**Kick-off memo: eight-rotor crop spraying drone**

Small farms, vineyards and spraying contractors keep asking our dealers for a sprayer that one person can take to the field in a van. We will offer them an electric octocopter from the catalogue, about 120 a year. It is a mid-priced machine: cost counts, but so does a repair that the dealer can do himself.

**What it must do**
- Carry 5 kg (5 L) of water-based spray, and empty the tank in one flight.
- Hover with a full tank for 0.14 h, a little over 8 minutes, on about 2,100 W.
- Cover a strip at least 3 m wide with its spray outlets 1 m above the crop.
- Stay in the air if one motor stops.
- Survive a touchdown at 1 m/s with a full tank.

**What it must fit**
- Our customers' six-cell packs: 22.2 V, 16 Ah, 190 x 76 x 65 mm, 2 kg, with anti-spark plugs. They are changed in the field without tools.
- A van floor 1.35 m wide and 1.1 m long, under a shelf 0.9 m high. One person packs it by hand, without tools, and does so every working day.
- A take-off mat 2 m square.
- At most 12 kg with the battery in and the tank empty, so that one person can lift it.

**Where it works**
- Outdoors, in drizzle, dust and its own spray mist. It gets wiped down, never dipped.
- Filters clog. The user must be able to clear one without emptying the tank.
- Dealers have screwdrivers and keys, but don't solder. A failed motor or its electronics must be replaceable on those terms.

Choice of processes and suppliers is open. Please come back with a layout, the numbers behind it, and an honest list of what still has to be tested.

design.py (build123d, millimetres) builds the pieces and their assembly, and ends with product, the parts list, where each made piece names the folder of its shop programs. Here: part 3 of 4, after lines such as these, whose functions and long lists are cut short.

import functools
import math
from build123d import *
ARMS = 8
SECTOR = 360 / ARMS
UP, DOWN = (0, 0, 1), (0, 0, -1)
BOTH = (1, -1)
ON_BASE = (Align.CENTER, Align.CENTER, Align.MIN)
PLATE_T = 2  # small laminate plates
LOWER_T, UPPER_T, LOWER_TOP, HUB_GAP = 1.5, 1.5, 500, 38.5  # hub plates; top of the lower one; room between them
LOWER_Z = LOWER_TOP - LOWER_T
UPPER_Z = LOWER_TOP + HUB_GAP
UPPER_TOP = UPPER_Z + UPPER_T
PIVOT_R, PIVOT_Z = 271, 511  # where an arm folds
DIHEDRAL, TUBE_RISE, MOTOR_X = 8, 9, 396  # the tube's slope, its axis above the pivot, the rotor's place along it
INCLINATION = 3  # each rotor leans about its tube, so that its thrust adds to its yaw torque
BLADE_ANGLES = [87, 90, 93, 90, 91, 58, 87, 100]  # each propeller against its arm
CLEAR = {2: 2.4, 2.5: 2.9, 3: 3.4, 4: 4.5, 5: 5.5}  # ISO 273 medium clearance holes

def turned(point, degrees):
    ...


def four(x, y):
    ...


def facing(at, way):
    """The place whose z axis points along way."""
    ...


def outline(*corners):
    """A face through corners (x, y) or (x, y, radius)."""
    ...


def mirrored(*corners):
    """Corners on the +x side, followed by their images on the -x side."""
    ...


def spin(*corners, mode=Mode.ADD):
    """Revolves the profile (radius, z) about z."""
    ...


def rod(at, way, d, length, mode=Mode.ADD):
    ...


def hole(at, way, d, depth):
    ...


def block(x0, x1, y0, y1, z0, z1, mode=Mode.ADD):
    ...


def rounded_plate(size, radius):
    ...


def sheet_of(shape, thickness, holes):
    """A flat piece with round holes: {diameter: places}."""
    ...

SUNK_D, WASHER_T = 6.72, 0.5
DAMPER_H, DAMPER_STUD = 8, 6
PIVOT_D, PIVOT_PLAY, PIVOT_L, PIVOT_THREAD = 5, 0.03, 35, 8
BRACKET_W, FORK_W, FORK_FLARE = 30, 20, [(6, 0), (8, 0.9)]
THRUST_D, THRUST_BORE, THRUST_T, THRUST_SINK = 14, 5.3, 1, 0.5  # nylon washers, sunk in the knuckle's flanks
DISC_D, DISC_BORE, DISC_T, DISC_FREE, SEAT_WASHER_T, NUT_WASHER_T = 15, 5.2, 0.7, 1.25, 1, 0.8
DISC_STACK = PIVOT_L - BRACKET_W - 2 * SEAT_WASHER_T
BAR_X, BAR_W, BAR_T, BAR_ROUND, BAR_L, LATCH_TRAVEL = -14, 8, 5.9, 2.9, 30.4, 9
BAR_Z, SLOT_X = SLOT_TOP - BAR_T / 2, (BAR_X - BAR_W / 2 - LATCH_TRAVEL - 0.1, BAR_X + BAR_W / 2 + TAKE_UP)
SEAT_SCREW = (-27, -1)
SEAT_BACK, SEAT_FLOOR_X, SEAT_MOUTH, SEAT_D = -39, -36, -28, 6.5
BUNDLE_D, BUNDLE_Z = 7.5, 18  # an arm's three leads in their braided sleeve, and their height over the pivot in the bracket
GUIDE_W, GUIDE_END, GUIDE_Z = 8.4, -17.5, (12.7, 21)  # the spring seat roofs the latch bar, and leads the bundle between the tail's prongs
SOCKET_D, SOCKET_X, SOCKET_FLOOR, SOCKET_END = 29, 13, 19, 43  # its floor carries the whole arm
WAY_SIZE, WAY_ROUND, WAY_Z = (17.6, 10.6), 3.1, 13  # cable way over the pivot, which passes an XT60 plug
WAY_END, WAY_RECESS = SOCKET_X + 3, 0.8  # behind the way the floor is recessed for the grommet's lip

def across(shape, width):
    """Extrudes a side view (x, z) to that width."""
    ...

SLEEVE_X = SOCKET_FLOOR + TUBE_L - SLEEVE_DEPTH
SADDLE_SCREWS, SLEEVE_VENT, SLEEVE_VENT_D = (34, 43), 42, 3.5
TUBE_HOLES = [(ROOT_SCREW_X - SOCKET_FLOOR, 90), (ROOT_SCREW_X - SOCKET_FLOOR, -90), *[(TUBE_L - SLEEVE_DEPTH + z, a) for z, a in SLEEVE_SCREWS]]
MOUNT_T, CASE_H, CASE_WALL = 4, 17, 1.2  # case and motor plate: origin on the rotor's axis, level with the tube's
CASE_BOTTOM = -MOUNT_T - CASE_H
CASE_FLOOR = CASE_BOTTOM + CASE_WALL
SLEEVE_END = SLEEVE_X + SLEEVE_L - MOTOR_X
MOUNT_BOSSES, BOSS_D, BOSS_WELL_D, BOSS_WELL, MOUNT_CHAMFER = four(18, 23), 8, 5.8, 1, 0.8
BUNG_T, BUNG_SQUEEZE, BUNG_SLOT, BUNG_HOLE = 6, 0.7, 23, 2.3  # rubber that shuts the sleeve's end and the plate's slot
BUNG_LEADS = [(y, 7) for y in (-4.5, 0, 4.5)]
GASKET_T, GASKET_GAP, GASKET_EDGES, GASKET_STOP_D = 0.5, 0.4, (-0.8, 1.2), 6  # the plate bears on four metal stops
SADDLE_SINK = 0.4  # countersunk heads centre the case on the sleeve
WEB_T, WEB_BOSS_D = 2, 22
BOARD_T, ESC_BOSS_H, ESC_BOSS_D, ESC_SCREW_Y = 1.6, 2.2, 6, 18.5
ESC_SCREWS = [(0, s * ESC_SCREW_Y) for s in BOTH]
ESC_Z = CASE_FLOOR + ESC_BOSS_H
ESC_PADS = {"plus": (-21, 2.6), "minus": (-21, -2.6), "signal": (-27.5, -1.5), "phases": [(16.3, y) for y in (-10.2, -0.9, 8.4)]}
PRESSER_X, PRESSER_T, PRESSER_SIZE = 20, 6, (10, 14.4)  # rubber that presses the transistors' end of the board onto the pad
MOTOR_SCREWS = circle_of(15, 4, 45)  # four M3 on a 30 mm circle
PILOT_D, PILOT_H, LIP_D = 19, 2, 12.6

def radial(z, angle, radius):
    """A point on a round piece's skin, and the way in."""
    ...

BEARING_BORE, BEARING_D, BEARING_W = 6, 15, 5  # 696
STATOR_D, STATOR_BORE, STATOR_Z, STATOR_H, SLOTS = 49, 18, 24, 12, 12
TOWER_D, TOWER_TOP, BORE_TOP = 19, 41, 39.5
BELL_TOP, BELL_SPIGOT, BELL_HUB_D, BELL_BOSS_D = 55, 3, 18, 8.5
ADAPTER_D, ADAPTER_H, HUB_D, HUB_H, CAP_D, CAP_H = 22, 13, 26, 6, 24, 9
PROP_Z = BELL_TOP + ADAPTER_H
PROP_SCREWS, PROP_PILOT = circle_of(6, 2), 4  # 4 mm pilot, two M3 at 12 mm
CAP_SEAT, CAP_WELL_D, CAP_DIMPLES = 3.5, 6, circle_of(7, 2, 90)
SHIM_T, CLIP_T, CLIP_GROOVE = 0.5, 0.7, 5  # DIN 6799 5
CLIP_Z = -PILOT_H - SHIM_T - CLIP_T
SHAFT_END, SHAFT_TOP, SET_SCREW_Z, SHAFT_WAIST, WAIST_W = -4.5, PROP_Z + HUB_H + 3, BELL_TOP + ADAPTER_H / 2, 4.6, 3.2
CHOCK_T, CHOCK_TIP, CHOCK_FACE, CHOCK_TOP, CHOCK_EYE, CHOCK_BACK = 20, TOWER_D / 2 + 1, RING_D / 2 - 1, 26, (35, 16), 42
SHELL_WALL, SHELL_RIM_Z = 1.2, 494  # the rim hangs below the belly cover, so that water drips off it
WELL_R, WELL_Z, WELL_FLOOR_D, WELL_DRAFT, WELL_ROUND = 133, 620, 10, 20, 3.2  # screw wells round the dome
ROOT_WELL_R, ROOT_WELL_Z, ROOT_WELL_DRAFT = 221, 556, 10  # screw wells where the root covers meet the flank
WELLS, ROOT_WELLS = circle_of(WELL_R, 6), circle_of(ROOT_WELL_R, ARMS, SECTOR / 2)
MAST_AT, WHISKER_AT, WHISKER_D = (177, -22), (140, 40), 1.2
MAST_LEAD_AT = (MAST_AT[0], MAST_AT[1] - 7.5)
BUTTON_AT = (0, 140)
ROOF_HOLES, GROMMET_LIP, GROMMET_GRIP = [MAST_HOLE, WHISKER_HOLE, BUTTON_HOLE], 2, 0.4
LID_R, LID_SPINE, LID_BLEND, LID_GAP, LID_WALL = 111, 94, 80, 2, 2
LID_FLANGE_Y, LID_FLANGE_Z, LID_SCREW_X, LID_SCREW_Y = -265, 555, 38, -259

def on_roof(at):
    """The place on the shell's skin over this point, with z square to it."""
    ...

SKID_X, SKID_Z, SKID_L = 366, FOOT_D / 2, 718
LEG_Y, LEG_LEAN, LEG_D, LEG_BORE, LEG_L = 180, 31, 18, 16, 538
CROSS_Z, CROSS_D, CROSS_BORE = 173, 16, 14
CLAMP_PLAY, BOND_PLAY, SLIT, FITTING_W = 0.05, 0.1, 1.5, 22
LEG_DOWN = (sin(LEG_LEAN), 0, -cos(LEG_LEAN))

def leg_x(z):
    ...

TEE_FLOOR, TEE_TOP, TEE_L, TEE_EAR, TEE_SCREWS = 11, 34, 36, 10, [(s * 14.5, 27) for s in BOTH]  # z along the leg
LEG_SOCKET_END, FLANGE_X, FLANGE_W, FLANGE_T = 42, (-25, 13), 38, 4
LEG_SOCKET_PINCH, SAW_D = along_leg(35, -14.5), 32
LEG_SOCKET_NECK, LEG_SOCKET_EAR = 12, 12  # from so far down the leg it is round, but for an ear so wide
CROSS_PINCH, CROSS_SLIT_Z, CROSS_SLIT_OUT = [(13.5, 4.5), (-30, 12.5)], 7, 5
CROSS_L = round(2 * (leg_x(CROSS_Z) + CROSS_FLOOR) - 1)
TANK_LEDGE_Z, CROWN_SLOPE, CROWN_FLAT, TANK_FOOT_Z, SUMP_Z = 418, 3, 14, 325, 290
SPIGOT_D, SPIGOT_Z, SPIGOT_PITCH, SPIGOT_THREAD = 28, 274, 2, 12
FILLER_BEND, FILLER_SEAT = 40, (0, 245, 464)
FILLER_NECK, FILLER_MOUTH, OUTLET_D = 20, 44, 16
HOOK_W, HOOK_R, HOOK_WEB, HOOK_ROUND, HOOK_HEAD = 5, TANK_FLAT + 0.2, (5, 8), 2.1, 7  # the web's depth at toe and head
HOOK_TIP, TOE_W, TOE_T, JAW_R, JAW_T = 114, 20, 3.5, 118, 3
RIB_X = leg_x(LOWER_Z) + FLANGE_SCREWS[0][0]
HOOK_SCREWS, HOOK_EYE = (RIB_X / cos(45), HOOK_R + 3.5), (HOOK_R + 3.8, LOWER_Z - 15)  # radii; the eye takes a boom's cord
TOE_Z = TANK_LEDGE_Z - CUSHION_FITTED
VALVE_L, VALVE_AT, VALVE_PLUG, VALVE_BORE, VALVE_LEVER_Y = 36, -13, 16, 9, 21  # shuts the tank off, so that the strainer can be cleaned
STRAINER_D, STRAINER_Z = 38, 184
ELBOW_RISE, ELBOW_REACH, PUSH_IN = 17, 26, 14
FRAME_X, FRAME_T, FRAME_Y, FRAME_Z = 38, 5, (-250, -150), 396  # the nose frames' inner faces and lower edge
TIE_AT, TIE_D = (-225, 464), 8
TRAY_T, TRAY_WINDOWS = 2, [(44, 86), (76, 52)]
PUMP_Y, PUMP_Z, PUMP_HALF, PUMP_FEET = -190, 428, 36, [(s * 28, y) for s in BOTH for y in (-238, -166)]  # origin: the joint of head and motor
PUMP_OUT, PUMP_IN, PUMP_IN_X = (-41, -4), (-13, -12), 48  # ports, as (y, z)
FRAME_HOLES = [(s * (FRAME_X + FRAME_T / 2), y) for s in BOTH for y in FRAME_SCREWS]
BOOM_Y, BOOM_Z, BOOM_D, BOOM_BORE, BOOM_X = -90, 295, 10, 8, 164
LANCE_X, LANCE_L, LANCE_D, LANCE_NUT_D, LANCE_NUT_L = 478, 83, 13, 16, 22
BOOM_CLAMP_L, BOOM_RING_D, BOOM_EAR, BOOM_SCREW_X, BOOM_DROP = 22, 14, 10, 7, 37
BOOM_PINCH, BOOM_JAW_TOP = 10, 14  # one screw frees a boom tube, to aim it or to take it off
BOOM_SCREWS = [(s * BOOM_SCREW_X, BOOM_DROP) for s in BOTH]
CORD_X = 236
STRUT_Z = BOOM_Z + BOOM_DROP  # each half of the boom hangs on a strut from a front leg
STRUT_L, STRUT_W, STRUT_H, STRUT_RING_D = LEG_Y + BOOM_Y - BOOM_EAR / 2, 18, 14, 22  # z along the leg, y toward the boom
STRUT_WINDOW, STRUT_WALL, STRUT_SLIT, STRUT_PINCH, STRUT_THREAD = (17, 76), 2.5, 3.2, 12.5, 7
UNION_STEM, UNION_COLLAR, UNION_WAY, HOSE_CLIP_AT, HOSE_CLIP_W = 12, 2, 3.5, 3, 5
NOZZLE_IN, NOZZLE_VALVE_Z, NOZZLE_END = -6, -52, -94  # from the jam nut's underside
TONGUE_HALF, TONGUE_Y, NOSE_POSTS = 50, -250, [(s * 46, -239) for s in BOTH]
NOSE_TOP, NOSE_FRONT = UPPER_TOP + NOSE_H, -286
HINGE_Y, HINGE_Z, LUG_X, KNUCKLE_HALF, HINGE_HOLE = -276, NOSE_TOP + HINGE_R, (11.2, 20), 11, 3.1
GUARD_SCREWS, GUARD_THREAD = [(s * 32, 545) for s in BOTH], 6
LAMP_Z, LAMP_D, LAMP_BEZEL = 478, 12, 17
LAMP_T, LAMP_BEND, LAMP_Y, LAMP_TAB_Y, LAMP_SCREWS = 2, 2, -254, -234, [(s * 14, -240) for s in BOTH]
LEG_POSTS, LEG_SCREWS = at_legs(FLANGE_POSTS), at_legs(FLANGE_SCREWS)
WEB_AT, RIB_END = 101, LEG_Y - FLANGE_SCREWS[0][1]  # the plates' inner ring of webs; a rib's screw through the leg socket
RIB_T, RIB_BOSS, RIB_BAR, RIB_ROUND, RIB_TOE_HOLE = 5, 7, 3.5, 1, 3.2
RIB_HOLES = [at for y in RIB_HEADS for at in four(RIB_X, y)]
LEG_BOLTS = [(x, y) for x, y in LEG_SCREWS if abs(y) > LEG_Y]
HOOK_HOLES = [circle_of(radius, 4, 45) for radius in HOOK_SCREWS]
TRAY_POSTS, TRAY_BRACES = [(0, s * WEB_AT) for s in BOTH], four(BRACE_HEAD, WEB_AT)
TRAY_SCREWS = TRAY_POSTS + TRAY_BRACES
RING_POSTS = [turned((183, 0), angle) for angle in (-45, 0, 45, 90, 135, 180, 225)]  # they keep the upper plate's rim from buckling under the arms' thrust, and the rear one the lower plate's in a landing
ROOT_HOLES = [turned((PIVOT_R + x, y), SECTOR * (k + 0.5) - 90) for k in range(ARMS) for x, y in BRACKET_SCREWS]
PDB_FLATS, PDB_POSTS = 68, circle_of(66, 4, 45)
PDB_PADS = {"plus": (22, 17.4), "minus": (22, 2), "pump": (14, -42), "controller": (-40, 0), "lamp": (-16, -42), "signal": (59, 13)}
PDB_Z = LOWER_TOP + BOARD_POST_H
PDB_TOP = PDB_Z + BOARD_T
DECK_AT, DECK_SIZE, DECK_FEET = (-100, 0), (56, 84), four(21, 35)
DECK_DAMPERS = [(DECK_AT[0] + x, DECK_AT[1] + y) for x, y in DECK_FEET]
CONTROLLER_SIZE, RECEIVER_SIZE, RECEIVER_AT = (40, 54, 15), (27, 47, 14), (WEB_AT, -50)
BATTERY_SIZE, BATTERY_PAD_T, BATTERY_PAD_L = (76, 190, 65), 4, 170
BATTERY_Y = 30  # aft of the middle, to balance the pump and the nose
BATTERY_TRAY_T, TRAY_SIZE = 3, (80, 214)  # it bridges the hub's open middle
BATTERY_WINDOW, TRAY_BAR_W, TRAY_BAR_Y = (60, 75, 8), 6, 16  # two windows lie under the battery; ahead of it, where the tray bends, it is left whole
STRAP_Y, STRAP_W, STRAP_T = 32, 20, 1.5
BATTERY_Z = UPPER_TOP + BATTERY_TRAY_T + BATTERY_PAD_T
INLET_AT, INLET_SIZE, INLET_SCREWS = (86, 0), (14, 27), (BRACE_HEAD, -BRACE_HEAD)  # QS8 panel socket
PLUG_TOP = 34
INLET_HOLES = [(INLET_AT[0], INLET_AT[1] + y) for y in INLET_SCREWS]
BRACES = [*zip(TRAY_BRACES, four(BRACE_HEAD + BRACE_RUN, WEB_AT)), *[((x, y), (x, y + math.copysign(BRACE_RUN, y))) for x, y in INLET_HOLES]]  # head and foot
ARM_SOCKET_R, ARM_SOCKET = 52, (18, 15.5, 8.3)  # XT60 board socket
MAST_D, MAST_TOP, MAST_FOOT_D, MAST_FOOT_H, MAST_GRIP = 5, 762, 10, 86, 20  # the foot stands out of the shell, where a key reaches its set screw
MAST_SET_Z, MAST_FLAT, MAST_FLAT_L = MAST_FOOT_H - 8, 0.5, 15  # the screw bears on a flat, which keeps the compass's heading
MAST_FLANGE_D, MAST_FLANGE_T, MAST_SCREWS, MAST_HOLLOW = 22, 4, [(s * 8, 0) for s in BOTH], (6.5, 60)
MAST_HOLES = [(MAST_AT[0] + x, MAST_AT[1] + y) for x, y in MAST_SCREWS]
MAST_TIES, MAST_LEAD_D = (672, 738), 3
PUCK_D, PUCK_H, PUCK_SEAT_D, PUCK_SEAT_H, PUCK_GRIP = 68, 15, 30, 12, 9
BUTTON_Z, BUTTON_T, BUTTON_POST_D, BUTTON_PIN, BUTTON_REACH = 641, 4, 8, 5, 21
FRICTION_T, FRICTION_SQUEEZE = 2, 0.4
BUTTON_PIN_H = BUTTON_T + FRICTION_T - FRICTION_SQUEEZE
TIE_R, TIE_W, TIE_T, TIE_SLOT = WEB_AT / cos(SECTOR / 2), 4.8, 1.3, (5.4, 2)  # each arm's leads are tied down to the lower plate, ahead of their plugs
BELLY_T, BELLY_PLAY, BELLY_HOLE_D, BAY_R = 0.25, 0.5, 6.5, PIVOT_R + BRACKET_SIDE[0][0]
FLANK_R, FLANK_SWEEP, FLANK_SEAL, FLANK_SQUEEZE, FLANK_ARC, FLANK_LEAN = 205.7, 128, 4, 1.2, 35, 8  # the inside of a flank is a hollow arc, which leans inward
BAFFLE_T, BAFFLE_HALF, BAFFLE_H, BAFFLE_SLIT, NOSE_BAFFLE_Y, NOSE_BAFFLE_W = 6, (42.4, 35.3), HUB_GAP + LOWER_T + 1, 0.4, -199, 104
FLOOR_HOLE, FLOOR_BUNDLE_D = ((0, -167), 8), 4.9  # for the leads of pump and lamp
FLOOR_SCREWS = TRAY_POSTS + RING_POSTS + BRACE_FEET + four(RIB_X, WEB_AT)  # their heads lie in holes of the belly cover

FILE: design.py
def make_arm_socket():
    length, width, height = ARM_SOCKET
    with BuildPart() as socket:
        block(0, length, -width / 2, width / 2, 0, height)
        block(length - 8, length, 1 - width / 2, width / 2 - 1, 1, height - 1, Mode.SUBTRACT)
    return socket.part


def make_arm_plug():
    length, width, height = ARM_SOCKET
    with BuildPart() as plug:
        block(length, length + 12, -width / 2, width / 2, 0, height)
        chamfer(plug.edges().filter_by(Axis.X).group_by(Axis.Y)[0], 2.5)
        block(length - 8, length, 1 - width / 2, width / 2 - 1, 1, height - 1)
    return plug.part


def make_battery_socket():
    with BuildPart() as socket:
        add(sheet_of(outline(*[(*p, 3) for p in mirrored((9, 23), (9, -23))]), 3, {CLEAR[3]: [(0, y) for y in INLET_SCREWS]}))
        block(-INLET_SIZE[0] / 2, INLET_SIZE[0] / 2, -INLET_SIZE[1] / 2, INLET_SIZE[1] / 2, -12, 10)
        block(-6, 6, -12.5, 12.5, 0, 10, Mode.SUBTRACT)
    return socket.part


def make_battery_plug():
    with BuildPart() as plug:
        block(-INLET_SIZE[0] / 2, INLET_SIZE[0] / 2, -INLET_SIZE[1] / 2, INLET_SIZE[1] / 2, 10, PLUG_TOP)
        chamfer(plug.edges().filter_by(Axis.Z).group_by(Axis.Y)[0], 3)
        block(-6, 6, -12.5, 12.5, 0, 10)
    return plug.part


def module(size, radius):
    with BuildPart() as case:
        Box(*size, align=ON_BASE)
        fillet(case.edges().filter_by(Axis.Z), radius)
        chamfer(case.edges().group_by(Axis.Z)[-1], 1)
    return case.part


def make_deck():
    return sheet_of(rounded_plate(DECK_SIZE, 6), PLATE_T, {CLEAR[3]: DECK_FEET})


def make_battery_tray():
    with BuildSketch() as plan:
        RectangleRounded(*TRAY_SIZE, 8)
        with Locations(*[(0, TRAY_BAR_Y + s * (TRAY_BAR_W + BATTERY_WINDOW[1]) / 2) for s in BOTH]):
            RectangleRounded(*BATTERY_WINDOW, mode=Mode.SUBTRACT)
    return sheet_of(plan.sketch, BATTERY_TRAY_T, {CLEAR[3]: TRAY_SCREWS})


def make_battery_pad():
    """From the battery's front end to the tray's rear one."""
    return sheet_of(Pos(0, BATTERY_Y - (BATTERY_SIZE[1] - BATTERY_PAD_L) / 2) * rounded_plate((BATTERY_SIZE[0], BATTERY_PAD_L), 6), BATTERY_PAD_T, {})


def make_battery():
    with BuildPart() as pack:
        Box(*BATTERY_SIZE, align=ON_BASE)
        fillet(pack.edges().filter_by(Axis.Y), 4)
    return pack.part


def make_battery_strap():
    """Hook-and-loop strap round the battery and its tray; z = 0 is the tray's underside."""
    top = BATTERY_TRAY_T + BATTERY_PAD_T + BATTERY_SIZE[2]
    loop = lambda t: outline(*mirrored((TRAY_SIZE[0] / 2 + t, -t, t + 0.01), (TRAY_SIZE[0] / 2 + t, BATTERY_TRAY_T), (BATTERY_SIZE[0] / 2 + t + 0.1, top + t, t + 4)))
    with BuildPart() as strap:
        across(loop(STRAP_T), STRAP_W)
        extrude(Plane.XZ * loop(0), STRAP_W, both=True, mode=Mode.SUBTRACT)
    return strap.part


MAST_FOOT_OUTSIDE = [(MAST_FLANGE_D / 2, 0), (MAST_FLANGE_D / 2, MAST_FLANGE_T), (MAST_FOOT_D / 2, MAST_FLANGE_T), (MAST_FOOT_D / 2, MAST_FOOT_H - 1), (MAST_FOOT_D / 2 - 1, MAST_FOOT_H)]
MAST_SEAT = MAST_D + 0.1


def make_mast_foot():
    with BuildPart() as foot:
        spin((0, 0), *MAST_FOOT_OUTSIDE, (0, MAST_FOOT_H))
        hole((0, 0, MAST_FOOT_H), DOWN, MAST_SEAT, MAST_GRIP)
        hole((0, 0, 0), UP, *MAST_HOLLOW)
        for x, y in MAST_SCREWS:
            hole((x, y, 0), UP, 3, MAST_FLANGE_T)
        hole(*radial(MAST_SET_Z, 0, MAST_FOOT_D / 2), 3, MAST_FOOT_D / 2)
    return foot.part


MAST_Z = UPPER_TOP + MAST_FOOT_H - MAST_GRIP
PUCK_SEAT_OUTSIDE = [(4, 0), (4.5, 0.5), (4.5, PUCK_SEAT_H - 5), (7.5, PUCK_SEAT_H - 2), (PUCK_SEAT_D / 2, PUCK_SEAT_H - 2), (PUCK_SEAT_D / 2, PUCK_SEAT_H)]
PUCK_Z = MAST_TOP - PUCK_GRIP + PUCK_SEAT_H


def make_mast():
    with BuildPart() as mast:
        rod((0, 0, 0), UP, MAST_D, MAST_TOP - MAST_Z)
        block(MAST_D / 2 - MAST_FLAT, MAST_D, -MAST_D, MAST_D, 0, MAST_FLAT_L, Mode.SUBTRACT)
    return mast.part


def make_cable_tie():
    """Round the mast and the compass's lead."""
    with BuildPart() as tie:
        with BuildSketch():
            with Locations((MAST_LEAD_D / 2, 0)):
                SlotOverall(MAST_D + MAST_LEAD_D + 1.8, MAST_D + 1.8)
                SlotOverall(MAST_D + MAST_LEAD_D, MAST_D, mode=Mode.SUBTRACT)
        extrude(amount=1.25, both=True)
        block(-MAST_D / 2 - 4, -MAST_D / 2 - 0.4, -2.2, 2.2, -2.2, 2.2)
    return tie.part


def make_puck_seat():
    with BuildPart() as seat:
        spin((0, 0), *PUCK_SEAT_OUTSIDE, (0, PUCK_SEAT_H))
        hole((0, 0, 0), UP, MAST_SEAT, PUCK_GRIP)
    return seat.part


def make_puck():
    with BuildPart() as puck:
        spin((0, 0), (PUCK_D / 2 - 3, 0), (PUCK_D / 2, 4, 2), (PUCK_D / 2 - 6, PUCK_H - 2, 10), (0, PUCK_H))
    return puck.part


# ---------------------------------------------------------------- where each copy goes, in the order of assembly

PLACES, BODIES, JOINS, ORDER = {}, {"frame": []}, [], []
OUT, IN, HERE = (1, 0, 0), (-1, 0, 0), Location()
COLOURS = ["red", "silver"]  # red rotors turn clockwise, silver ones anticlockwise


def point(place, at=(0, 0, 0)):
    return [round(v, 3) for v in (place * Pos(at)).position]


def way_of(place, way):
    return [round(v, 5) for v in (place * Pos(way)).position - place.position]


def copy_at(name, place, body="frame"):
    PLACES.setdefault(name, []).append(place)
    BODIES.setdefault(body, []).append(f"{name}-{len(PLACES[name])}")
    return BODIES[body][-1]


def fit(name, places, way=UP, travel=40, body="frame", steps=ORDER, **how):
    """Adds copies and their steps. They come from way, which is in each copy's own coordinates."""
    copies, alike = [], {}
    for place in places if isinstance(places, list) else [places]:
        copies.append(copy_at(name, place, body))
        alike.setdefault(tuple(way_of(place, way)), []).append(copies[-1])
    steps += [{"put": some, **(how or {"from": list(world), "travel": travel})} for world, some in alike.items()]
    return copies if isinstance(places, list) else copies[0]


def fit_group(name, steps, way, travel, into=ORDER):
    into += [{"group": name, "steps": steps}, {"put": [f"@{name}"], "from": list(way), "travel": travel}]


def upright(places, z, base=HERE):
    return [base * Pos(x, y, z) for x, y in places]


def from_below(places, z, base=HERE):
    return [base * Pos(x, y, z) * Rot(180, 0, 0) for x, y in places]


def sector_at(k):
    return Rot(0, 0, SECTOR * (k + 0.5) - 90)


def root_at(k):
    return sector_at(k) * Pos(PIVOT_R, 0, PIVOT_Z)


def arm_at(k):
    return root_at(k) * Rot(0, -DIHEDRAL, 0)


def motor_at(k):
    return arm_at(k) * Pos(MOTOR_X, 0, TUBE_RISE) * Rot(INCLINATION if k % 2 else -INCLINATION, 0, 0)


def on_tube(k, x):
    return arm_at(k) * Plane((x, 0, TUBE_RISE), x_dir=UP, z_dir=OUT).location


def side_at(side):
    """The right side as it is, the left turned half round."""
    return Rot(0, 0, 0 if side > 0 else 180)


ARM_SOCKETS = [sector_at(k) * Pos(ARM_SOCKET_R, 0, PDB_TOP) for k in range(ARMS)]


def on_edge(at, toward, thickness, z=LOWER_TOP):
    """The place of a flat piece that stands on this point, with its x toward another."""
    way = (Vector(toward) - Vector(at)).normalized()
    return Plane((*at, z), x_dir=way, z_dir=way.cross(Vector(UP))).offset(-thickness / 2).location


def fit_hub_floor():
    plate = fit("Lower plate", Pos(0, 0, LOWER_Z))
    cover = fit("Belly cover", Pos(0, 0, LOWER_Z - BELLY_T), DOWN)
    JOINS.append([cover, plate, "glue"])  # elastic transfer tape
    JOINS.append([fit("Floor grommet", Pos(*FLOOR_HOLE[0], LOWER_TOP), travel=5), plate, "press"])
    flanks = [Rot(0, 0, SECTOR * k - 90) * Pos(FLANK_R + FLANK_SWEEP, 0, LOWER_Z) for k in range(1, ARMS)]
    JOINS.extend([seal, cover, "glue"] for seal in fit("Flank seal", flanks))
    fit("Hub post", upright(TRAY_POSTS + NOSE_POSTS + RING_POSTS, LOWER_TOP))
    fit("Hub rib", [on_edge((x, 0), (x, y), RIB_T) for x, y in four(RIB_X, LEG_Y)], (0, 1, 0))
    fit("Hub brace", [on_edge(head, foot, RIB_T) for head, foot in BRACES], (0, 1, 0))
    fit("Screw M3x8", from_below(FLOOR_SCREWS + NOSE_POSTS, LOWER_Z), travel=12)
    fit("Board post", upright(PDB_POSTS, LOWER_TOP))
    fit("Screw M3x6", from_below(PDB_POSTS, LOWER_Z), travel=12)
    board = fit("Power board", Pos(0, 0, PDB_Z))
    JOINS.extend([socket, board, "solder"] for socket in fit("Arm socket", ARM_SOCKETS))
    fit("Screw M3x6", upright(PDB_POSTS, PDB_TOP), travel=12)
    fit("Root bracket", [root_at(k) for k in range(ARMS)])
    fit("Screw M3x8", from_below(ROOT_HOLES, LOWER_Z), travel=12)


def fit_tank():
    steps = []
    tank = fit("Tank", HERE, steps=steps)
    for name, place in (("Filler neck", Pos(FILLER_SEAT)), ("Tank outlet", facing((0, 0, SUMP_Z), DOWN))):
        JOINS.append([fit(name, place, travel=10, steps=steps), tank, "weld"])
    for place in (Rot(0, 0, 45 + 90 * k) for k in range(4)):
        pair = []
        hook = fit("Tank hook", place, steps=pair)
        JOINS.append([fit("Tank cushion", place * Pos(HOOK_TIP + 0.5, 0, TOE_Z), travel=8, steps=pair), hook, "glue"])
        fit_group(hook.lower(), pair, way_of(place, OUT), 25, steps)
    fit_group("tank", steps, DOWN, 60)
    fit("Cap screw M3x16", upright(HOOK_HOLES[0], LOWER_TOP + RIB_BOSS), travel=18)
    fit("Screw M3x8", upright(HOOK_HOLES[1], LOWER_TOP), travel=12)
    fit("Filler cap", Pos(FILLER_SEAT) * Pos(0, 0, FILLER_NECK), travel=20)
    ORDER.append({"put": [copy_at("Valve body", Pos(0, 0, SPIGOT_Z)), copy_at("Valve plug", Pos(0, 0, SPIGOT_Z), "valve")], "from": DOWN, "travel": 20})
    fit("Strainer", Pos(0, 0, SPIGOT_Z - VALVE_L), DOWN, 20)
    fit("Hose elbow", Pos(0, 0, STRAINER_Z) * Rot(180, 0, 0), travel=12)


def strut_at(side):
    return Pos(side * leg_x(STRUT_Z), -LEG_Y, STRUT_Z) * Rot(0, -LEG_LEAN if side > 0 else 180 + LEG_LEAN, 0)

def fit_landing_gear():
    """Two A-frames are clamped up on the bench, bolted to the hub, and joined by the skids."""
    tees = {side: [] for side in BOTH}
    for name, y in (("front legs", -LEG_Y), ("rear legs", LEG_Y)):
        steps = []
        aside = functools.partial(fit, steps=steps)
        pinch_screws = lambda base, places, width, length: aside(f"Cap screw M3x{length}", [base * facing((x, -width / 2, z), (0, -1, 0)) for x, z in places], travel=22)
        cross = aside("Cross tube", facing((CROSS_L / 2, y, CROSS_Z), IN))
        for side in BOTH:
            top, knee = (Pos(side * leg_x(z), y, z) * side_at(side) for z in (LOWER_Z, CROSS_Z))
            tee_at = Pos(side * SKID_X, y, SKID_Z) * side_at(side) * Rot(0, -LEG_LEAN, 0)
            holders = [aside("Cross clamp", knee, OUT, 30)]
            leg = aside("Leg", tee_at * Pos(0, 0, TEE_FLOOR), DOWN, 400)
            JOINS.append([cross, holders[0], "clamp"])
            pinch_screws(knee, CROSS_PINCH, FITTING_W, 20)
            if y < 0:
                holders.append(aside("Boom strut", strut_at(side), (0, 0, side), 260))
                aside("Cap screw M3x16", strut_at(side) * facing((-STRUT_W / 2, STRUT_PINCH, 0), IN), travel=18)
            holders += [aside("Leg socket", top, tuple(-Vector(LEG_DOWN)), 45), aside("Skid tee", tee_at, DOWN, 30)]
            pinch_screws(top, [LEG_SOCKET_PINCH], LEG_SOCKET_EAR, 12)
            JOINS.extend([leg, holder, "clamp"] for holder in holders)
            tees[side].append((holders[-1], tee_at))
        fit_group(name, steps, DOWN, 40)
    fit("Screw M3x12", upright(LEG_BOLTS, LOWER_TOP), travel=14)
    fit("Lock nut M3", from_below(LEG_BOLTS, LOWER_Z - FLANGE_T), travel=8)
    fit("Hub post", upright(LEG_POSTS, LOWER_TOP))
    fit("Screw M3x12", from_below(LEG_POSTS + four(RIB_X, RIB_END), LOWER_Z - FLANGE_T), travel=14)
    for side, pair in tees.items():
        skid = fit("Skid", facing((side * SKID_X, -SKID_L / 2, SKID_Z), (0, 1, 0)), travel=SKID_L)
        JOINS.extend([skid, tee, "glue"] for tee, tee_at in pair)
        fit("Cap screw M3x10", [tee_at * facing((TEE_EAR / 2, y, z), OUT) for tee, tee_at in pair for y, z in TEE_SCREWS], travel=14)
        JOINS.extend([foot, skid, "press"] for foot in fit("Foot", [facing((side * SKID_X, s * SKID_L / 2, SKID_Z), (0, s, 0)) for s in BOTH], travel=30))


PUMP_AT = Pos(0, PUMP_Y, PUMP_Z)


def fit_sprayer():
    fit("Lamp bracket", HERE, DOWN)
    fit("Screw M3x10", from_below(LAMP_SCREWS, LOWER_Z - LAMP_T), travel=12)
    fit("Lock nut M3", upright(LAMP_SCREWS, LOWER_TOP), travel=8)
    fit("Status lamp", facing((0, LAMP_Y, LAMP_Z), (0, -1, 0)), travel=20)
    fit("Lamp nut", facing((0, LAMP_Y + LAMP_T, LAMP_Z), (0, 1, 0)), travel=18)
    fit("Nose frame", [Plane.YZ.offset(x).location for x in (FRAME_X, -FRAME_X - FRAME_T)], (0, -1, 0), 20)
    fit("Screw M3x8", upright(FRAME_HOLES, LOWER_TOP), travel=12)
    fit("Tie spacer", facing((-FRAME_X, *TIE_AT), OUT), path=[[0, 0, -80]])
    fit("Tie rod", facing((FRAME_X + FRAME_T + 5, *TIE_AT), OUT), travel=100)
    fit("Dome nut", [facing((s * (FRAME_X + FRAME_T), *TIE_AT), (s, 0, 0)) for s in BOTH], travel=10)
    steps = [{"put": [copy_at("Pump head", PUMP_AT), copy_at("Pump motor", PUMP_AT * Rot(-90, 0, 0)), copy_at("Pump rotor", PUMP_AT * Rot(-90, 0, 0), "pump")]}]
    aside = functools.partial(fit, steps=steps)
    elbows = aside("Hose elbow", [PUMP_AT * Plane((s * PUMP_HALF, *PUMP_OUT), x_dir=DOWN, z_dir=(s, 0, 0)).location for s in BOTH], travel=12)
    aside("Damper", upright(PUMP_FEET, FRAME_Z), DOWN, 10)
    aside("Pump tray", Pos(0, 0, FRAME_Z - TRAY_T), DOWN, 10)
    aside("Nut M3", from_below(PUMP_FEET, FRAME_Z - TRAY_T), travel=8)
    fit_group("pump", steps, DOWN, 70)
    fit("Screw M3x8", from_below(FRAME_HOLES, FRAME_Z - TRAY_T), travel=12)
    suction = fit("Suction hose", HERE, in_place="threaded")
    JOINS.extend([[suction, "Hose elbow-1", "press"], [suction, "Pump head-1", "press"]])  # push-in collets with O-rings
    for side, elbow in zip(BOTH, elbows):
        outward = (side, 0, 0)
        clamp_at = Pos(side * leg_x(STRUT_Z), BOOM_Y, BOOM_Z) * Rot(0, 0, 180)
        clamp = fit("Boom clamp", clamp_at, (0, -1, 0), 15)
        fit("Cap screw M3x10", [clamp_at * facing((x, SLIT / 2, z), (0, -1, 0)) for x, z in BOOM_SCREWS], travel=16)
        tube = fit("Boom tube", facing((side * BOOM_X, BOOM_Y, BOOM_Z), outward), travel=80)
        jaw = clamp_at * facing((0, -BOOM_EAR / 2, BOOM_PINCH), (0, -1, 0))
        fit("Washer M3", jaw, travel=5)
        fit("Cap screw M3x10", jaw * Pos(0, 0, WASHER_T), travel=12)
        union = fit("Boom union", facing((side * BOOM_X, BOOM_Y, BOOM_Z), outward), DOWN, 15)
        end = fit("Boom end", facing((side * LANCE_X, BOOM_Y, BOOM_Z), outward), travel=30)
        fit("Nozzle elbow", Plane((side * (LANCE_X + LANCE_L), BOOM_Y, BOOM_Z), x_dir=DOWN, z_dir=outward).location, travel=12)
        nozzle_at = Pos(side * (LANCE_X + LANCE_L + ELBOW_RISE), BOOM_Y, BOOM_Z - ELBOW_REACH) * side_at(side)
        steps = []
        fit("Nozzle holder", nozzle_at, steps=steps)
        fit("Jam nut", nozzle_at, UP, 15, steps=steps)
        fit("Nozzle tip", nozzle_at * Pos(NOZZLE_IN, 0, NOZZLE_END) * Rot(0, 0, 90), DOWN, 18, steps=steps)
        fit_group("right nozzle" if side > 0 else "left nozzle", steps, DOWN, 18)
        line = fit("Right hose" if side > 0 else "Left hose", HERE, in_place="threaded")
        clip = fit("Hose clip", facing((side * (BOOM_X - UNION_COLLAR - HOSE_CLIP_AT), BOOM_Y, BOOM_Z), (-side, 0, 0)), in_place="threaded")
        JOINS.extend([[tube, clamp, "clamp"], [end, tube, "glue"], [union, tube, "glue"], [line, union, "press"], [clip, line, "crimp"]])
        JOINS.append([line, elbow, "press"])  # a push-in collet with an O-ring


def on_cheeks(k, x, half, z):
    return [root_at(k) * facing((x, s * half, z), (0, s, 0)) for s in BOTH]


def fit_latch(k):
    root, latch = root_at(k), f"latch {k + 1}"
    fit("Latch bar", root * Pos(BAR_X, 0, BAR_Z), (0, 1 if k % 2 == (k // 4) % 2 else -1, 0), 32, latch)
    fit("Latch knob", on_cheeks(k, BAR_X, BAR_L / 2, BAR_Z), travel=8, body=latch)  # with thread lock
    fit("Latch spring", root * facing((SEAT_FLOOR_X, 0, BAR_Z), OUT), DOWN, 40)
    fit("Spring seat", root, IN, 35)
    fit("Screw M3x12", on_cheeks(k, SEAT_SCREW[0], BRACKET_W / 2, SEAT_SCREW[1]), travel=13)


def motor_steps(k):
    motor, arm, rotor, n = motor_at(k), f"arm {k + 1}", f"rotor {k + 1}", k + 1
    bell_at, steps, turning = motor * Rot(0, 0, BLADE_ANGLES[k]), [], []
    base = fit("Motor base", motor, body=arm, steps=steps)
    bell = fit("Motor bell", bell_at, body=rotor, steps=turning)
    ring = fit("Magnet ring", bell_at, DOWN, 10, rotor, turning)
    shaft = fit("Motor shaft", bell_at, DOWN, 45, rotor, turning)
    fit("Wave washer", bell_at * Pos(0, 0, BORE_TOP), DOWN, 46, rotor, turning)
    for z in (BORE_TOP - BEARING_W, -PILOT_H):
        outer, inner = copy_at("Bearing outer ring", motor * Pos(0, 0, z), arm), copy_at("Bearing inner ring", motor * Pos(0, 0, z), rotor)
        steps.append({"put": [outer, inner], "from": way_of(motor, DOWN), "travel": z + 10})
        JOINS.extend([[outer, base, "glue"], [inner, shaft, "press"]])  # the inner rings are a push fit, so that the wave washer can move them
        if z > 0:
            fit("Bearing spacer", motor * Pos(0, 0, BEARING_W - PILOT_H), DOWN, 40, arm, steps)
    stator = fit("Stator", motor, travel=25, body=arm, steps=steps)
    JOINS.extend([[stator, base, "glue"], [ring, bell, "glue"], [shaft, bell, "press"]])
    fit_group(f"bell {n}", turning, way_of(motor, UP), 50, steps)
    fit("Bearing shim", bell_at * Pos(0, 0, -PILOT_H - SHIM_T), DOWN, 5, rotor, steps)
    fit("Shaft clip", bell_at * Pos(0, 0, CLIP_Z), IN, 16, rotor, steps)
    plate = fit("Motor plate", motor, DOWN, 10, arm, steps)
    JOINS.append([fit("Board presser", motor * Plane.YZ.offset(PRESSER_X).location * Pos(0, -WEB_T), (0, -1, 0), 10, arm, steps), plate, "glue"])
    fit("Screw M3x6", from_below(MOTOR_SCREWS, -WEB_T, motor), travel=10, body=arm, steps=steps)
    JOINS.append([fit("Lead bung", motor * Plane.YZ.offset(SLEEVE_END - BUNG_SQUEEZE / 2).location, DOWN, 25, arm, steps), plate, "glue"])  # silicone sealant
    return steps


def pod_steps(k):
    """Motor, controller and case are one spare part: soldered, varnished and run on the bench, with their leads and plugs on."""
    motor, steps = motor_at(k), []
    aside = functools.partial(fit, body=f"arm {k + 1}", steps=steps)
    case = aside("Controller case", motor)
    JOINS.append([aside("Thermal pad", motor * Pos(0, 0, CASE_FLOOR), travel=20), case, "glue"])  # its own adhesive face
    aside("Speed controller", motor * Pos(0, 0, ESC_Z), travel=20)
    aside("Screw M2.5x5", upright(ESC_SCREWS, ESC_Z + BOARD_T, motor), travel=15)
    aside("Case gasket", motor * Pos(0, 0, (GASKET_GAP - GASKET_T) / 2 - MOUNT_T), travel=5)
    fit_group(f"motor {k + 1}", motor_steps(k), way_of(motor, UP), 25, steps)
    aside("Cap screw M3x20", from_below(MOUNT_BOSSES, CASE_BOTTOM + BOSS_WELL, motor), travel=22)
    return steps


def fit_arm(k):
    """The pod's plugs are threaded through sleeve, tube and knuckle; the whole arm goes onto the closed hub."""
    arm, motor, steps = arm_at(k), motor_at(k), []
    aside = functools.partial(fit, body=f"arm {k + 1}", steps=steps)
    knuckle = aside("Root knuckle", arm)
    tube = aside("Arm tube", on_tube(k, SOCKET_FLOOR), travel=30)
    sleeve = aside(f"Sleeve, {COLOURS[k % 2]}", on_tube(k, SLEEVE_X), travel=35)
    spots = [radial(z, angle, SOCKET_D / 2) for z, angle in TUBE_HOLES]
    aside("Cap screw M2x3", [on_tube(k, SOCKET_FLOOR) * facing(at, -Vector(way)) for at, way in spots], travel=6)
    fit_group(f"pod {k + 1}", pod_steps(k), way_of(motor, OUT), 25, steps)
    aside("Countersunk screw M3x10", from_below([(SLEEVE_X + z - MOTOR_X, 0) for z in SADDLE_SCREWS], CASE_BOTTOM + SADDLE_SINK, motor), travel=12)
    grommet = aside("Cable grommet", arm * Plane.YZ.offset(SOCKET_X).location * Pos(0, WAY_Z), DOWN, 5)
    JOINS.extend([[grommet, knuckle, "press"], [tube, knuckle, "glue"], [tube, sleeve, "glue"]])
    aside("Thrust washer", on_cheeks(k, 0, FORK_W / 2 - THRUST_T, 0), travel=4)
    fit_group(f"arm {k + 1}", steps, way_of(root_at(k), OUT), 30)
    head, nut = on_cheeks(k, 0, BRACKET_W / 2, 0)
    stack, steps = head * Pos(0, 0, SEAT_WASHER_T), []
    fit("Pivot screw", stack * Pos(0, 0, DISC_STACK + SEAT_WASHER_T), steps=steps)
    thread_on = functools.partial(fit, travel=PIVOT_L + PIVOT_THREAD, steps=steps)
    thread_on("Washer M5", stack * Pos(0, 0, DISC_STACK), DOWN)
    for z in (DISC_STACK, DISC_STACK - DISC_T):
        thread_on("Disc spring", stack * Pos(0, 0, z) * Rot(180, 0, 0), UP)
    for z in (DISC_T, 0):
        thread_on("Disc spring", stack * Pos(0, 0, z), DOWN)
    thread_on("Washer M5", head, DOWN)
    fit_group(f"pivot {k + 1}", steps, way_of(head, UP), BRACKET_W + PIVOT_THREAD + 1)
    fit("Washer M4", nut, travel=9)
    fit("Lock nut M4", nut * Pos(0, 0, NUT_WASHER_T), travel=9)
    JOINS.append([fit("Arm plug", ARM_SOCKETS[k], OUT, 10), f"Arm socket-{k + 1}", "press"])  # held by its sprung contacts
    JOINS.append([fit("Lead tie", sector_at(k) * Pos(TIE_R, 0, LOWER_TOP), in_place="wound"), "Lower plate-1", "tie"])


def fit_propeller(k):
    bell_at, rotor, colour = motor_at(k) * Rot(0, 0, BLADE_ANGLES[k]), f"rotor {k + 1}", COLOURS[k % 2]
    fit(f"Propeller adapter, {colour}", bell_at * Pos(0, 0, BELL_TOP), travel=25, body=rotor)
    fit("Set screw M3x8", bell_at * facing((0, SHAFT_WAIST / 2 + 8, SET_SCREW_Z), (0, 1, 0)), travel=10, body=rotor)
    fit("Propeller, anticlockwise" if k % 2 else "Propeller, clockwise", bell_at * Pos(0, 0, PROP_Z), travel=15, body=rotor)
    fit(f"Propeller cap, {colour}", bell_at * Pos(0, 0, PROP_Z + HUB_H), travel=10, body=rotor)
    fit("Cap screw M3x30", upright(PROP_SCREWS, PROP_Z + HUB_H + CAP_SEAT, bell_at), travel=32, body=rotor)


def fit_hub_roof():
    for k in range(ARMS):
        baffle = fit("Root baffle", sector_at(k) * on_edge((BAY_R - BAFFLE_T / 2, 0), (BAY_R - BAFFLE_T / 2, 1), BAFFLE_T, LOWER_Z), (0, 1, 0))
        JOINS.append([baffle, f"Root bracket-{k + 1}", "glue"])  # its own adhesive face
    JOINS.append([fit("Nose baffle", Plane.XZ.offset(-NOSE_BAFFLE_Y).location * Pos(0, LOWER_Z), (0, 1, 0)), "Belly cover-1", "glue"])
    steps = []
    aside = functools.partial(fit, steps=steps)
    plate = aside("Upper plate", Pos(0, 0, UPPER_Z))
    aside("Shell post", upright(WELLS, UPPER_TOP))
    aside("Cover post", upright(ROOT_WELLS, UPPER_TOP))
    aside("Button post", Pos(*BUTTON_AT, UPPER_TOP))
    aside("Screw M3x8", from_below(WELLS + ROOT_WELLS + [BUTTON_AT], UPPER_Z), travel=12)
    aside("Mast foot", Pos(*MAST_AT, UPPER_TOP))
    aside("Screw M3x6", from_below(MAST_HOLES, UPPER_Z), travel=12)
    aside("Gel damper", upright(DECK_DAMPERS, UPPER_TOP))
    aside("Nut M3", from_below(DECK_DAMPERS, UPPER_Z), travel=8)
    deck = aside("Avionics deck", Pos(*DECK_AT, UPPER_TOP + DAMPER_H), travel=10)
    aside("Nut M3", upright(DECK_DAMPERS, UPPER_TOP + DAMPER_H + PLATE_T), travel=8)
    JOINS.append([aside("Flight controller", Pos(*DECK_AT, UPPER_TOP + DAMPER_H + PLATE_T)), deck, "glue"])  # foam tape
    JOINS.append([aside("Radio receiver", Pos(*RECEIVER_AT, UPPER_TOP)), plate, "glue"])  # foam tape
    fit_group("roof", steps, UP, 40)
    fit("Screw M3x8", upright(ROOT_HOLES + LEG_POSTS + RIB_HOLES + RING_POSTS, UPPER_TOP), travel=12)
    fit("Battery socket", Pos(*INLET_AT, UPPER_TOP), IN, 25)
    fit("Screw M3x12", upright(INLET_HOLES, UPPER_TOP + 3), travel=14)
    fit("Nose block", HERE)
    fit("Cap screw M3x20", upright(NOSE_POSTS, NOSE_TOP), travel=22)
    fit("Nose guard", Plane.XZ.offset(-NOSE_FRONT).location, travel=10)
    fit("Screw M3x8", [facing((x, NOSE_FRONT - PLATE_T, z), (0, -1, 0)) for x, z in GUARD_SCREWS], travel=10)


def fit_covers():
    fit("Battery tray", Pos(0, 0, UPPER_TOP))
    fit("Screw M3x10", upright(TRAY_SCREWS, UPPER_TOP + BATTERY_TRAY_T), travel=14)
    JOINS.append([fit("Battery pad", Pos(0, 0, UPPER_TOP + BATTERY_TRAY_T)), "Battery tray-1", "glue"])
    for name, count, wells in (("Rotor chock", 3, (1, 2)), ("Blade stop", 1, (4, 5))):
        for k in wells:
            for level in range(count):
                place = Rot(0, 0, 360 * k / len(WELLS)) * Pos(WELL_R, 0, UPPER_TOP + level * CHOCK_T) * Rot(0, 0, -90) * Pos(-CHOCK_EYE[0], -CHOCK_EYE[1])
                JOINS.append([fit(name, place, travel=WELL_Z - UPPER_TOP), f"Shell post-{k + 1}", "press"])
    steps = []
    shell = fit("Shell", HERE, steps=steps)
    for name, (at, d) in zip(("Mast grommet", "Aerial grommet", "Button grommet"), ROOF_HOLES):
        JOINS.append([fit(name, on_roof(at), travel=5, steps=steps), shell, "press"])
    fit_group("shell", steps, UP, 160)
    fit("Screw M3x8", upright(WELLS, WELL_Z + SHELL_WALL) + upright(ROOT_WELLS, ROOT_WELL_Z + SHELL_WALL), travel=30)  # only snug: the nylon patch holds them
    JOINS.append([fit("Hatch seal", HERE), "Shell-1", "glue"])
    mast = fit("Mast", Pos(*MAST_AT, MAST_Z), travel=30)
    fit("Set screw M3x4", facing((MAST_AT[0] + MAST_D / 2 - MAST_FLAT + 4, MAST_AT[1], UPPER_TOP + MAST_SET_Z), OUT), travel=8)
    seat = fit("Puck seat", Pos(*MAST_AT, MAST_TOP - PUCK_GRIP), travel=12)
    JOINS.extend([[seat, mast, "glue"], [fit("Satellite compass", Pos(*MAST_AT, PUCK_Z), travel=10), seat, "glue"]])  # epoxy; foam tape
    JOINS.extend([tie, mast, "tie"] for tie in fit("Cable tie", [Pos(*MAST_AT, z) for z in MAST_TIES], in_place="wound"))
    battery = fit("Battery", Pos(0, BATTERY_Y, BATTERY_Z), path=[[0, -BATTERY_Y, 0], [0, 0, 110]])
    for strap in fit("Battery strap", upright([(0, BATTERY_Y + s * STRAP_Y) for s in BOTH], UPPER_TOP), in_place="wound"):
        JOINS.extend([[strap, battery, "tie"], [strap, "Battery tray-1", "tie"]])  # closed by hook and loop
    JOINS.append([fit("Battery plug", Pos(*INLET_AT, UPPER_TOP), travel=15), "Battery socket-1", "press"])  # held by its sprung contacts
    steps = []
    fit("Lid", HERE, body="lid", steps=steps)
    fit("Lid strip", Pos(0, 0, LID_FLANGE_Z + LID_WALL), (0, -1, 0), 15, "lid", steps)
    fit("Hinge leaf", HERE, (0, -1, 0), 20, "lid", steps)
    fit("Screw M3x8", upright([(s * LID_SCREW_X, LID_SCREW_Y) for s in BOTH], LID_FLANGE_Z + LID_WALL + PLATE_T), travel=10, body="lid", steps=steps)
    fit_group("lid", steps, UP, 60)
    fit("Hinge screw", facing((LUG_X[1], HINGE_Y, HINGE_Z), OUT), travel=47)
    fit("Lock nut M3", facing((-LUG_X[1], HINGE_Y, HINGE_Z), IN), travel=12)
    fit("Lid button", Pos(*BUTTON_AT, BUTTON_Z), travel=10, body="button")
    fit("Friction washer", Pos(*BUTTON_AT, BUTTON_Z + BUTTON_T - FRICTION_SQUEEZE / 2), travel=6)
    fit("Washer M3", Pos(*BUTTON_AT, BUTTON_Z + BUTTON_PIN_H), travel=5)
    fit("Screw M3x8", Pos(*BUTTON_AT, BUTTON_Z + BUTTON_PIN_H + WASHER_T), travel=10)


def lay_out():
    fit_hub_floor()
    for k in range(ARMS):
        fit_latch(k)
    fit_tank()
    fit_landing_gear()
    fit_sprayer()
    fit_hub_roof()
    for k in range(ARMS):
        fit_arm(k)
    fit_covers()
    for k in range(ARMS):
        fit_propeller(k)



# Each arm's three leads run in a braided sleeve from the tie in the hub to the knuckle's grommet, and both grip it. Between them it lies in a bow (radius, aside, z),
# which pays out 19 mm as the arm folds; as it unfolds, the arm pushes the sleeve back through the spring seat's channel
LEAD_BOW = [*[(TIE_R + r, 0, LOWER_TOP + BUNDLE_D / 2) for r in (-6, 0)], (125, 4, 505), (135, 15.5, 508), (145, 27, 512.5), (159, 31, 517), (173, 27, 521.5), (183, 15.5, 525),
            (193, 4, 528), *[(BAY_R - r, 0, PIVOT_Z + BUNDLE_Z) for r in (BAFFLE_T, 0)]]


def lead(d, finish, *stations):
    """A cable through (body, place, point) stations."""
    spots = [Vector(point(place, at)) for body, place, at in stations]
    legs = [(b - a) / (b - a).length ** 2 for a, b in zip(spots, spots[1:])]
    ways = [(a + b).normalized() for a, b in zip(legs[:1] + legs, legs + legs[-1:])]
    return {"d": d, "finish": finish, "through": [[s[0], [round(v, 2) for v in p], [round(v, 3) for v in w]] for s, p, w in zip(stations, spots, ways)]}


def hub_lead(d, finish, *points):
    return lead(d, finish, *[("frame", HERE, p) for p in points])


def arm_leads(k):
    sector, root, arm, motor, body = sector_at(k), root_at(k), arm_at(k), motor_at(k), f"arm {k + 1}"
    top, plug = ESC_Z + BOARD_T, ARM_SOCKET_R + ARM_SOCKET[0] + 12

    bundle = [*[("frame", sector, (r, -t * (-1) ** k, z)) for r, t, z in LEAD_BOW], *[("frame", root, (x, 0, BUNDLE_Z)) for x in (SEAT_BACK, GUIDE_END)],
              *[(body, arm, (x, 0, WAY_Z)) for x in (SOCKET_X - 1, WAY_END + 6)]]

    def run(d, finish, start, y, lift, *in_pod):
        inside = [(on, place, Vector(at) + Vector(0, y, lift)) for on, place, at in bundle]
        return lead(d, finish, ("frame", sector, start), ("frame", sector, (91, 1.5 * y, 510 + lift)), *inside, (body, arm, (80, y, TUBE_RISE + lift)), *[(body, motor, p) for p in in_pod])

    leads = [run(3.4, finish, (plug, s * 3.6, PDB_TOP + 4), s * 1.7, 0, (-70, s * 4.5, -4), (SLEEVE_END, s * 5.4, -6.2), (-24.5, s * 3.8, -9.5), (*ESC_PADS[pole], top))
             for s, finish, pole in ((1, "red rubber", "plus"), (-1, "black rubber", "minus"))]
    leads.append(run(2, "white plastic", (*PDB_PADS["signal"], PDB_TOP + 1), 0, 2.1, (-70, 0, -6), (SLEEVE_END - 1, 0, -8.5), (-29, -0.8, -10.5), (*ESC_PADS["signal"], top)))
    leads.append(lead(BUNDLE_D, "black fabric", *bundle))
    for (y, z), pad in zip(BUNG_LEADS, ESC_PADS["phases"]):  # through the bung, round in the sleeve, and back into the case
        path = [(-15, 0.8 * y, STATOR_Z - 4), (-19.5, y, 10.5), (-26, y, z), (-35, y, z), (-42, 0.8 * y, 0.5), (-35, 0.55 * y, -5.8), (-18, 0.55 * y, -6),
                (2, pad[1] * 0.9, -8.5), (pad[0] - 4, pad[1], -10), (*pad, top)]
        leads.append(lead(2.4, "black rubber", *[(body, motor, p) for p in path]))
    return leads


def boom_cords():
    """A cord from a tank hook's eye steadies each half of the boom."""
    return [hub_lead(3, "#e8e6da plastic", (*turned((HOOK_EYE[0], s * HOOK_W / 2), s * 45 - 90), HOOK_EYE[1]), (s * CORD_X, BOOM_Y, BOOM_Z + BOOM_D / 2)) for s in BOTH]


def hub_leads():
    """Inside the roof, aerial and compass lead dip in a drip loop before they rise to their units."""
    (ix, iy), (mx, my), (dx, dy), (rx, ry), floor = INLET_AT, MAST_AT, DECK_AT, RECEIVER_AT, FLOOR_HOLE[0][1]
    deck, tied, leads = UPPER_TOP + DAMPER_H + PLATE_T + 7, mx + (MAST_D + MAST_LEAD_D) / 2, []
    through_floor = lambda x, y: [(x, floor + y, z) for z in (LOWER_TOP + 4, LOWER_Z - 4)]
    for s, finish, pole in ((1, "red rubber", "plus"), (-1, "black rubber", "minus")):
        y, (px, py) = iy + s * 6.5, PDB_PADS[pole]
        leads += [hub_lead(6, finish, (BATTERY_SIZE[0] / 2, y + 42, 600), (55, y + 28, 609), (72, y + 13, 607), (ix - 3, y + 3, 593), (ix, y, UPPER_TOP + PLUG_TOP)),
                  hub_lead(6, finish, (ix - INLET_SIZE[0] / 2, y, UPPER_Z - 7), (59, (2 * y + py) / 3, 532), (41, (y + 2 * py) / 3, 530), (px + 6, py - 1, 522), (px, py, PDB_TOP)),
                  hub_lead(2, finish, (PDB_PADS["pump"][0] + s * 1.25, PDB_PADS["pump"][1], PDB_TOP), (12 + s * 1.25, -56, 526), (9 + s * 1.25, -110, 521), (3 + s, floor + 12, 516),
                           *through_floor(s, 1), (s * 3, floor + 8, 472), (s * 5, -148, PUMP_Z + 18))]
    return leads + [
        hub_lead(4, "grey plastic", (*PDB_PADS["controller"], PDB_TOP), (-47, 0, 530), (-58, 0, 548), (dx + CONTROLLER_SIZE[0] / 2, dy, deck)),
        hub_lead(2.5, "black plastic", (*PDB_PADS["lamp"], PDB_TOP), (-10, -52, 525), (-7, -110, 522), (-3, floor + 11, 518), *through_floor(0, -1.1), (0, floor - 6, 485), (0, floor - 20, 479), (0, LAMP_Y + 16, LAMP_Z)),
        hub_lead(2.5, "black plastic", (rx, ry - RECEIVER_SIZE[1] / 2, UPPER_TOP + 7), (88, -88, 549), (40, -98, 552), (-40, -98, 552), (-92, -70, 556), (dx, dy - CONTROLLER_SIZE[1] / 2, deck)),
        hub_lead(WHISKER_D, "white plastic", (rx + 5, ry + RECEIVER_SIZE[1] / 2, UPPER_TOP + 7), (116, -12, 554), (124, 10, 554), (134, 28, 543), (139, 37, 550),
                 *[(*WHISKER_AT, z) for z in (575, 600, 640)], (WHISKER_AT[0] + 2, WHISKER_AT[1], 662)),
        hub_lead(MAST_LEAD_D, "black plastic", (mx + 24, my, PUCK_Z), (mx + 18, my, PUCK_Z - 12), (tied, my, MAST_TIES[1]), (mx + 10, my, 705), (tied, my, MAST_TIES[0]), (mx + 3.5, my - 6.5, 636),
                 *[(*MAST_LEAD_AT, z) for z in (614, 590)], (mx - 6, my - 14, 558), (mx - 22, my - 26, 544), (132, -64, 556), (100, -82, 564), (45, -92, 562), (-45, -92, 560), (-84, -64, deck),
                 (dx + 10, dy - CONTROLLER_SIZE[1] / 2, deck))]


def copies(name, piece):
    return [place * piece for place in PLACES[name]]
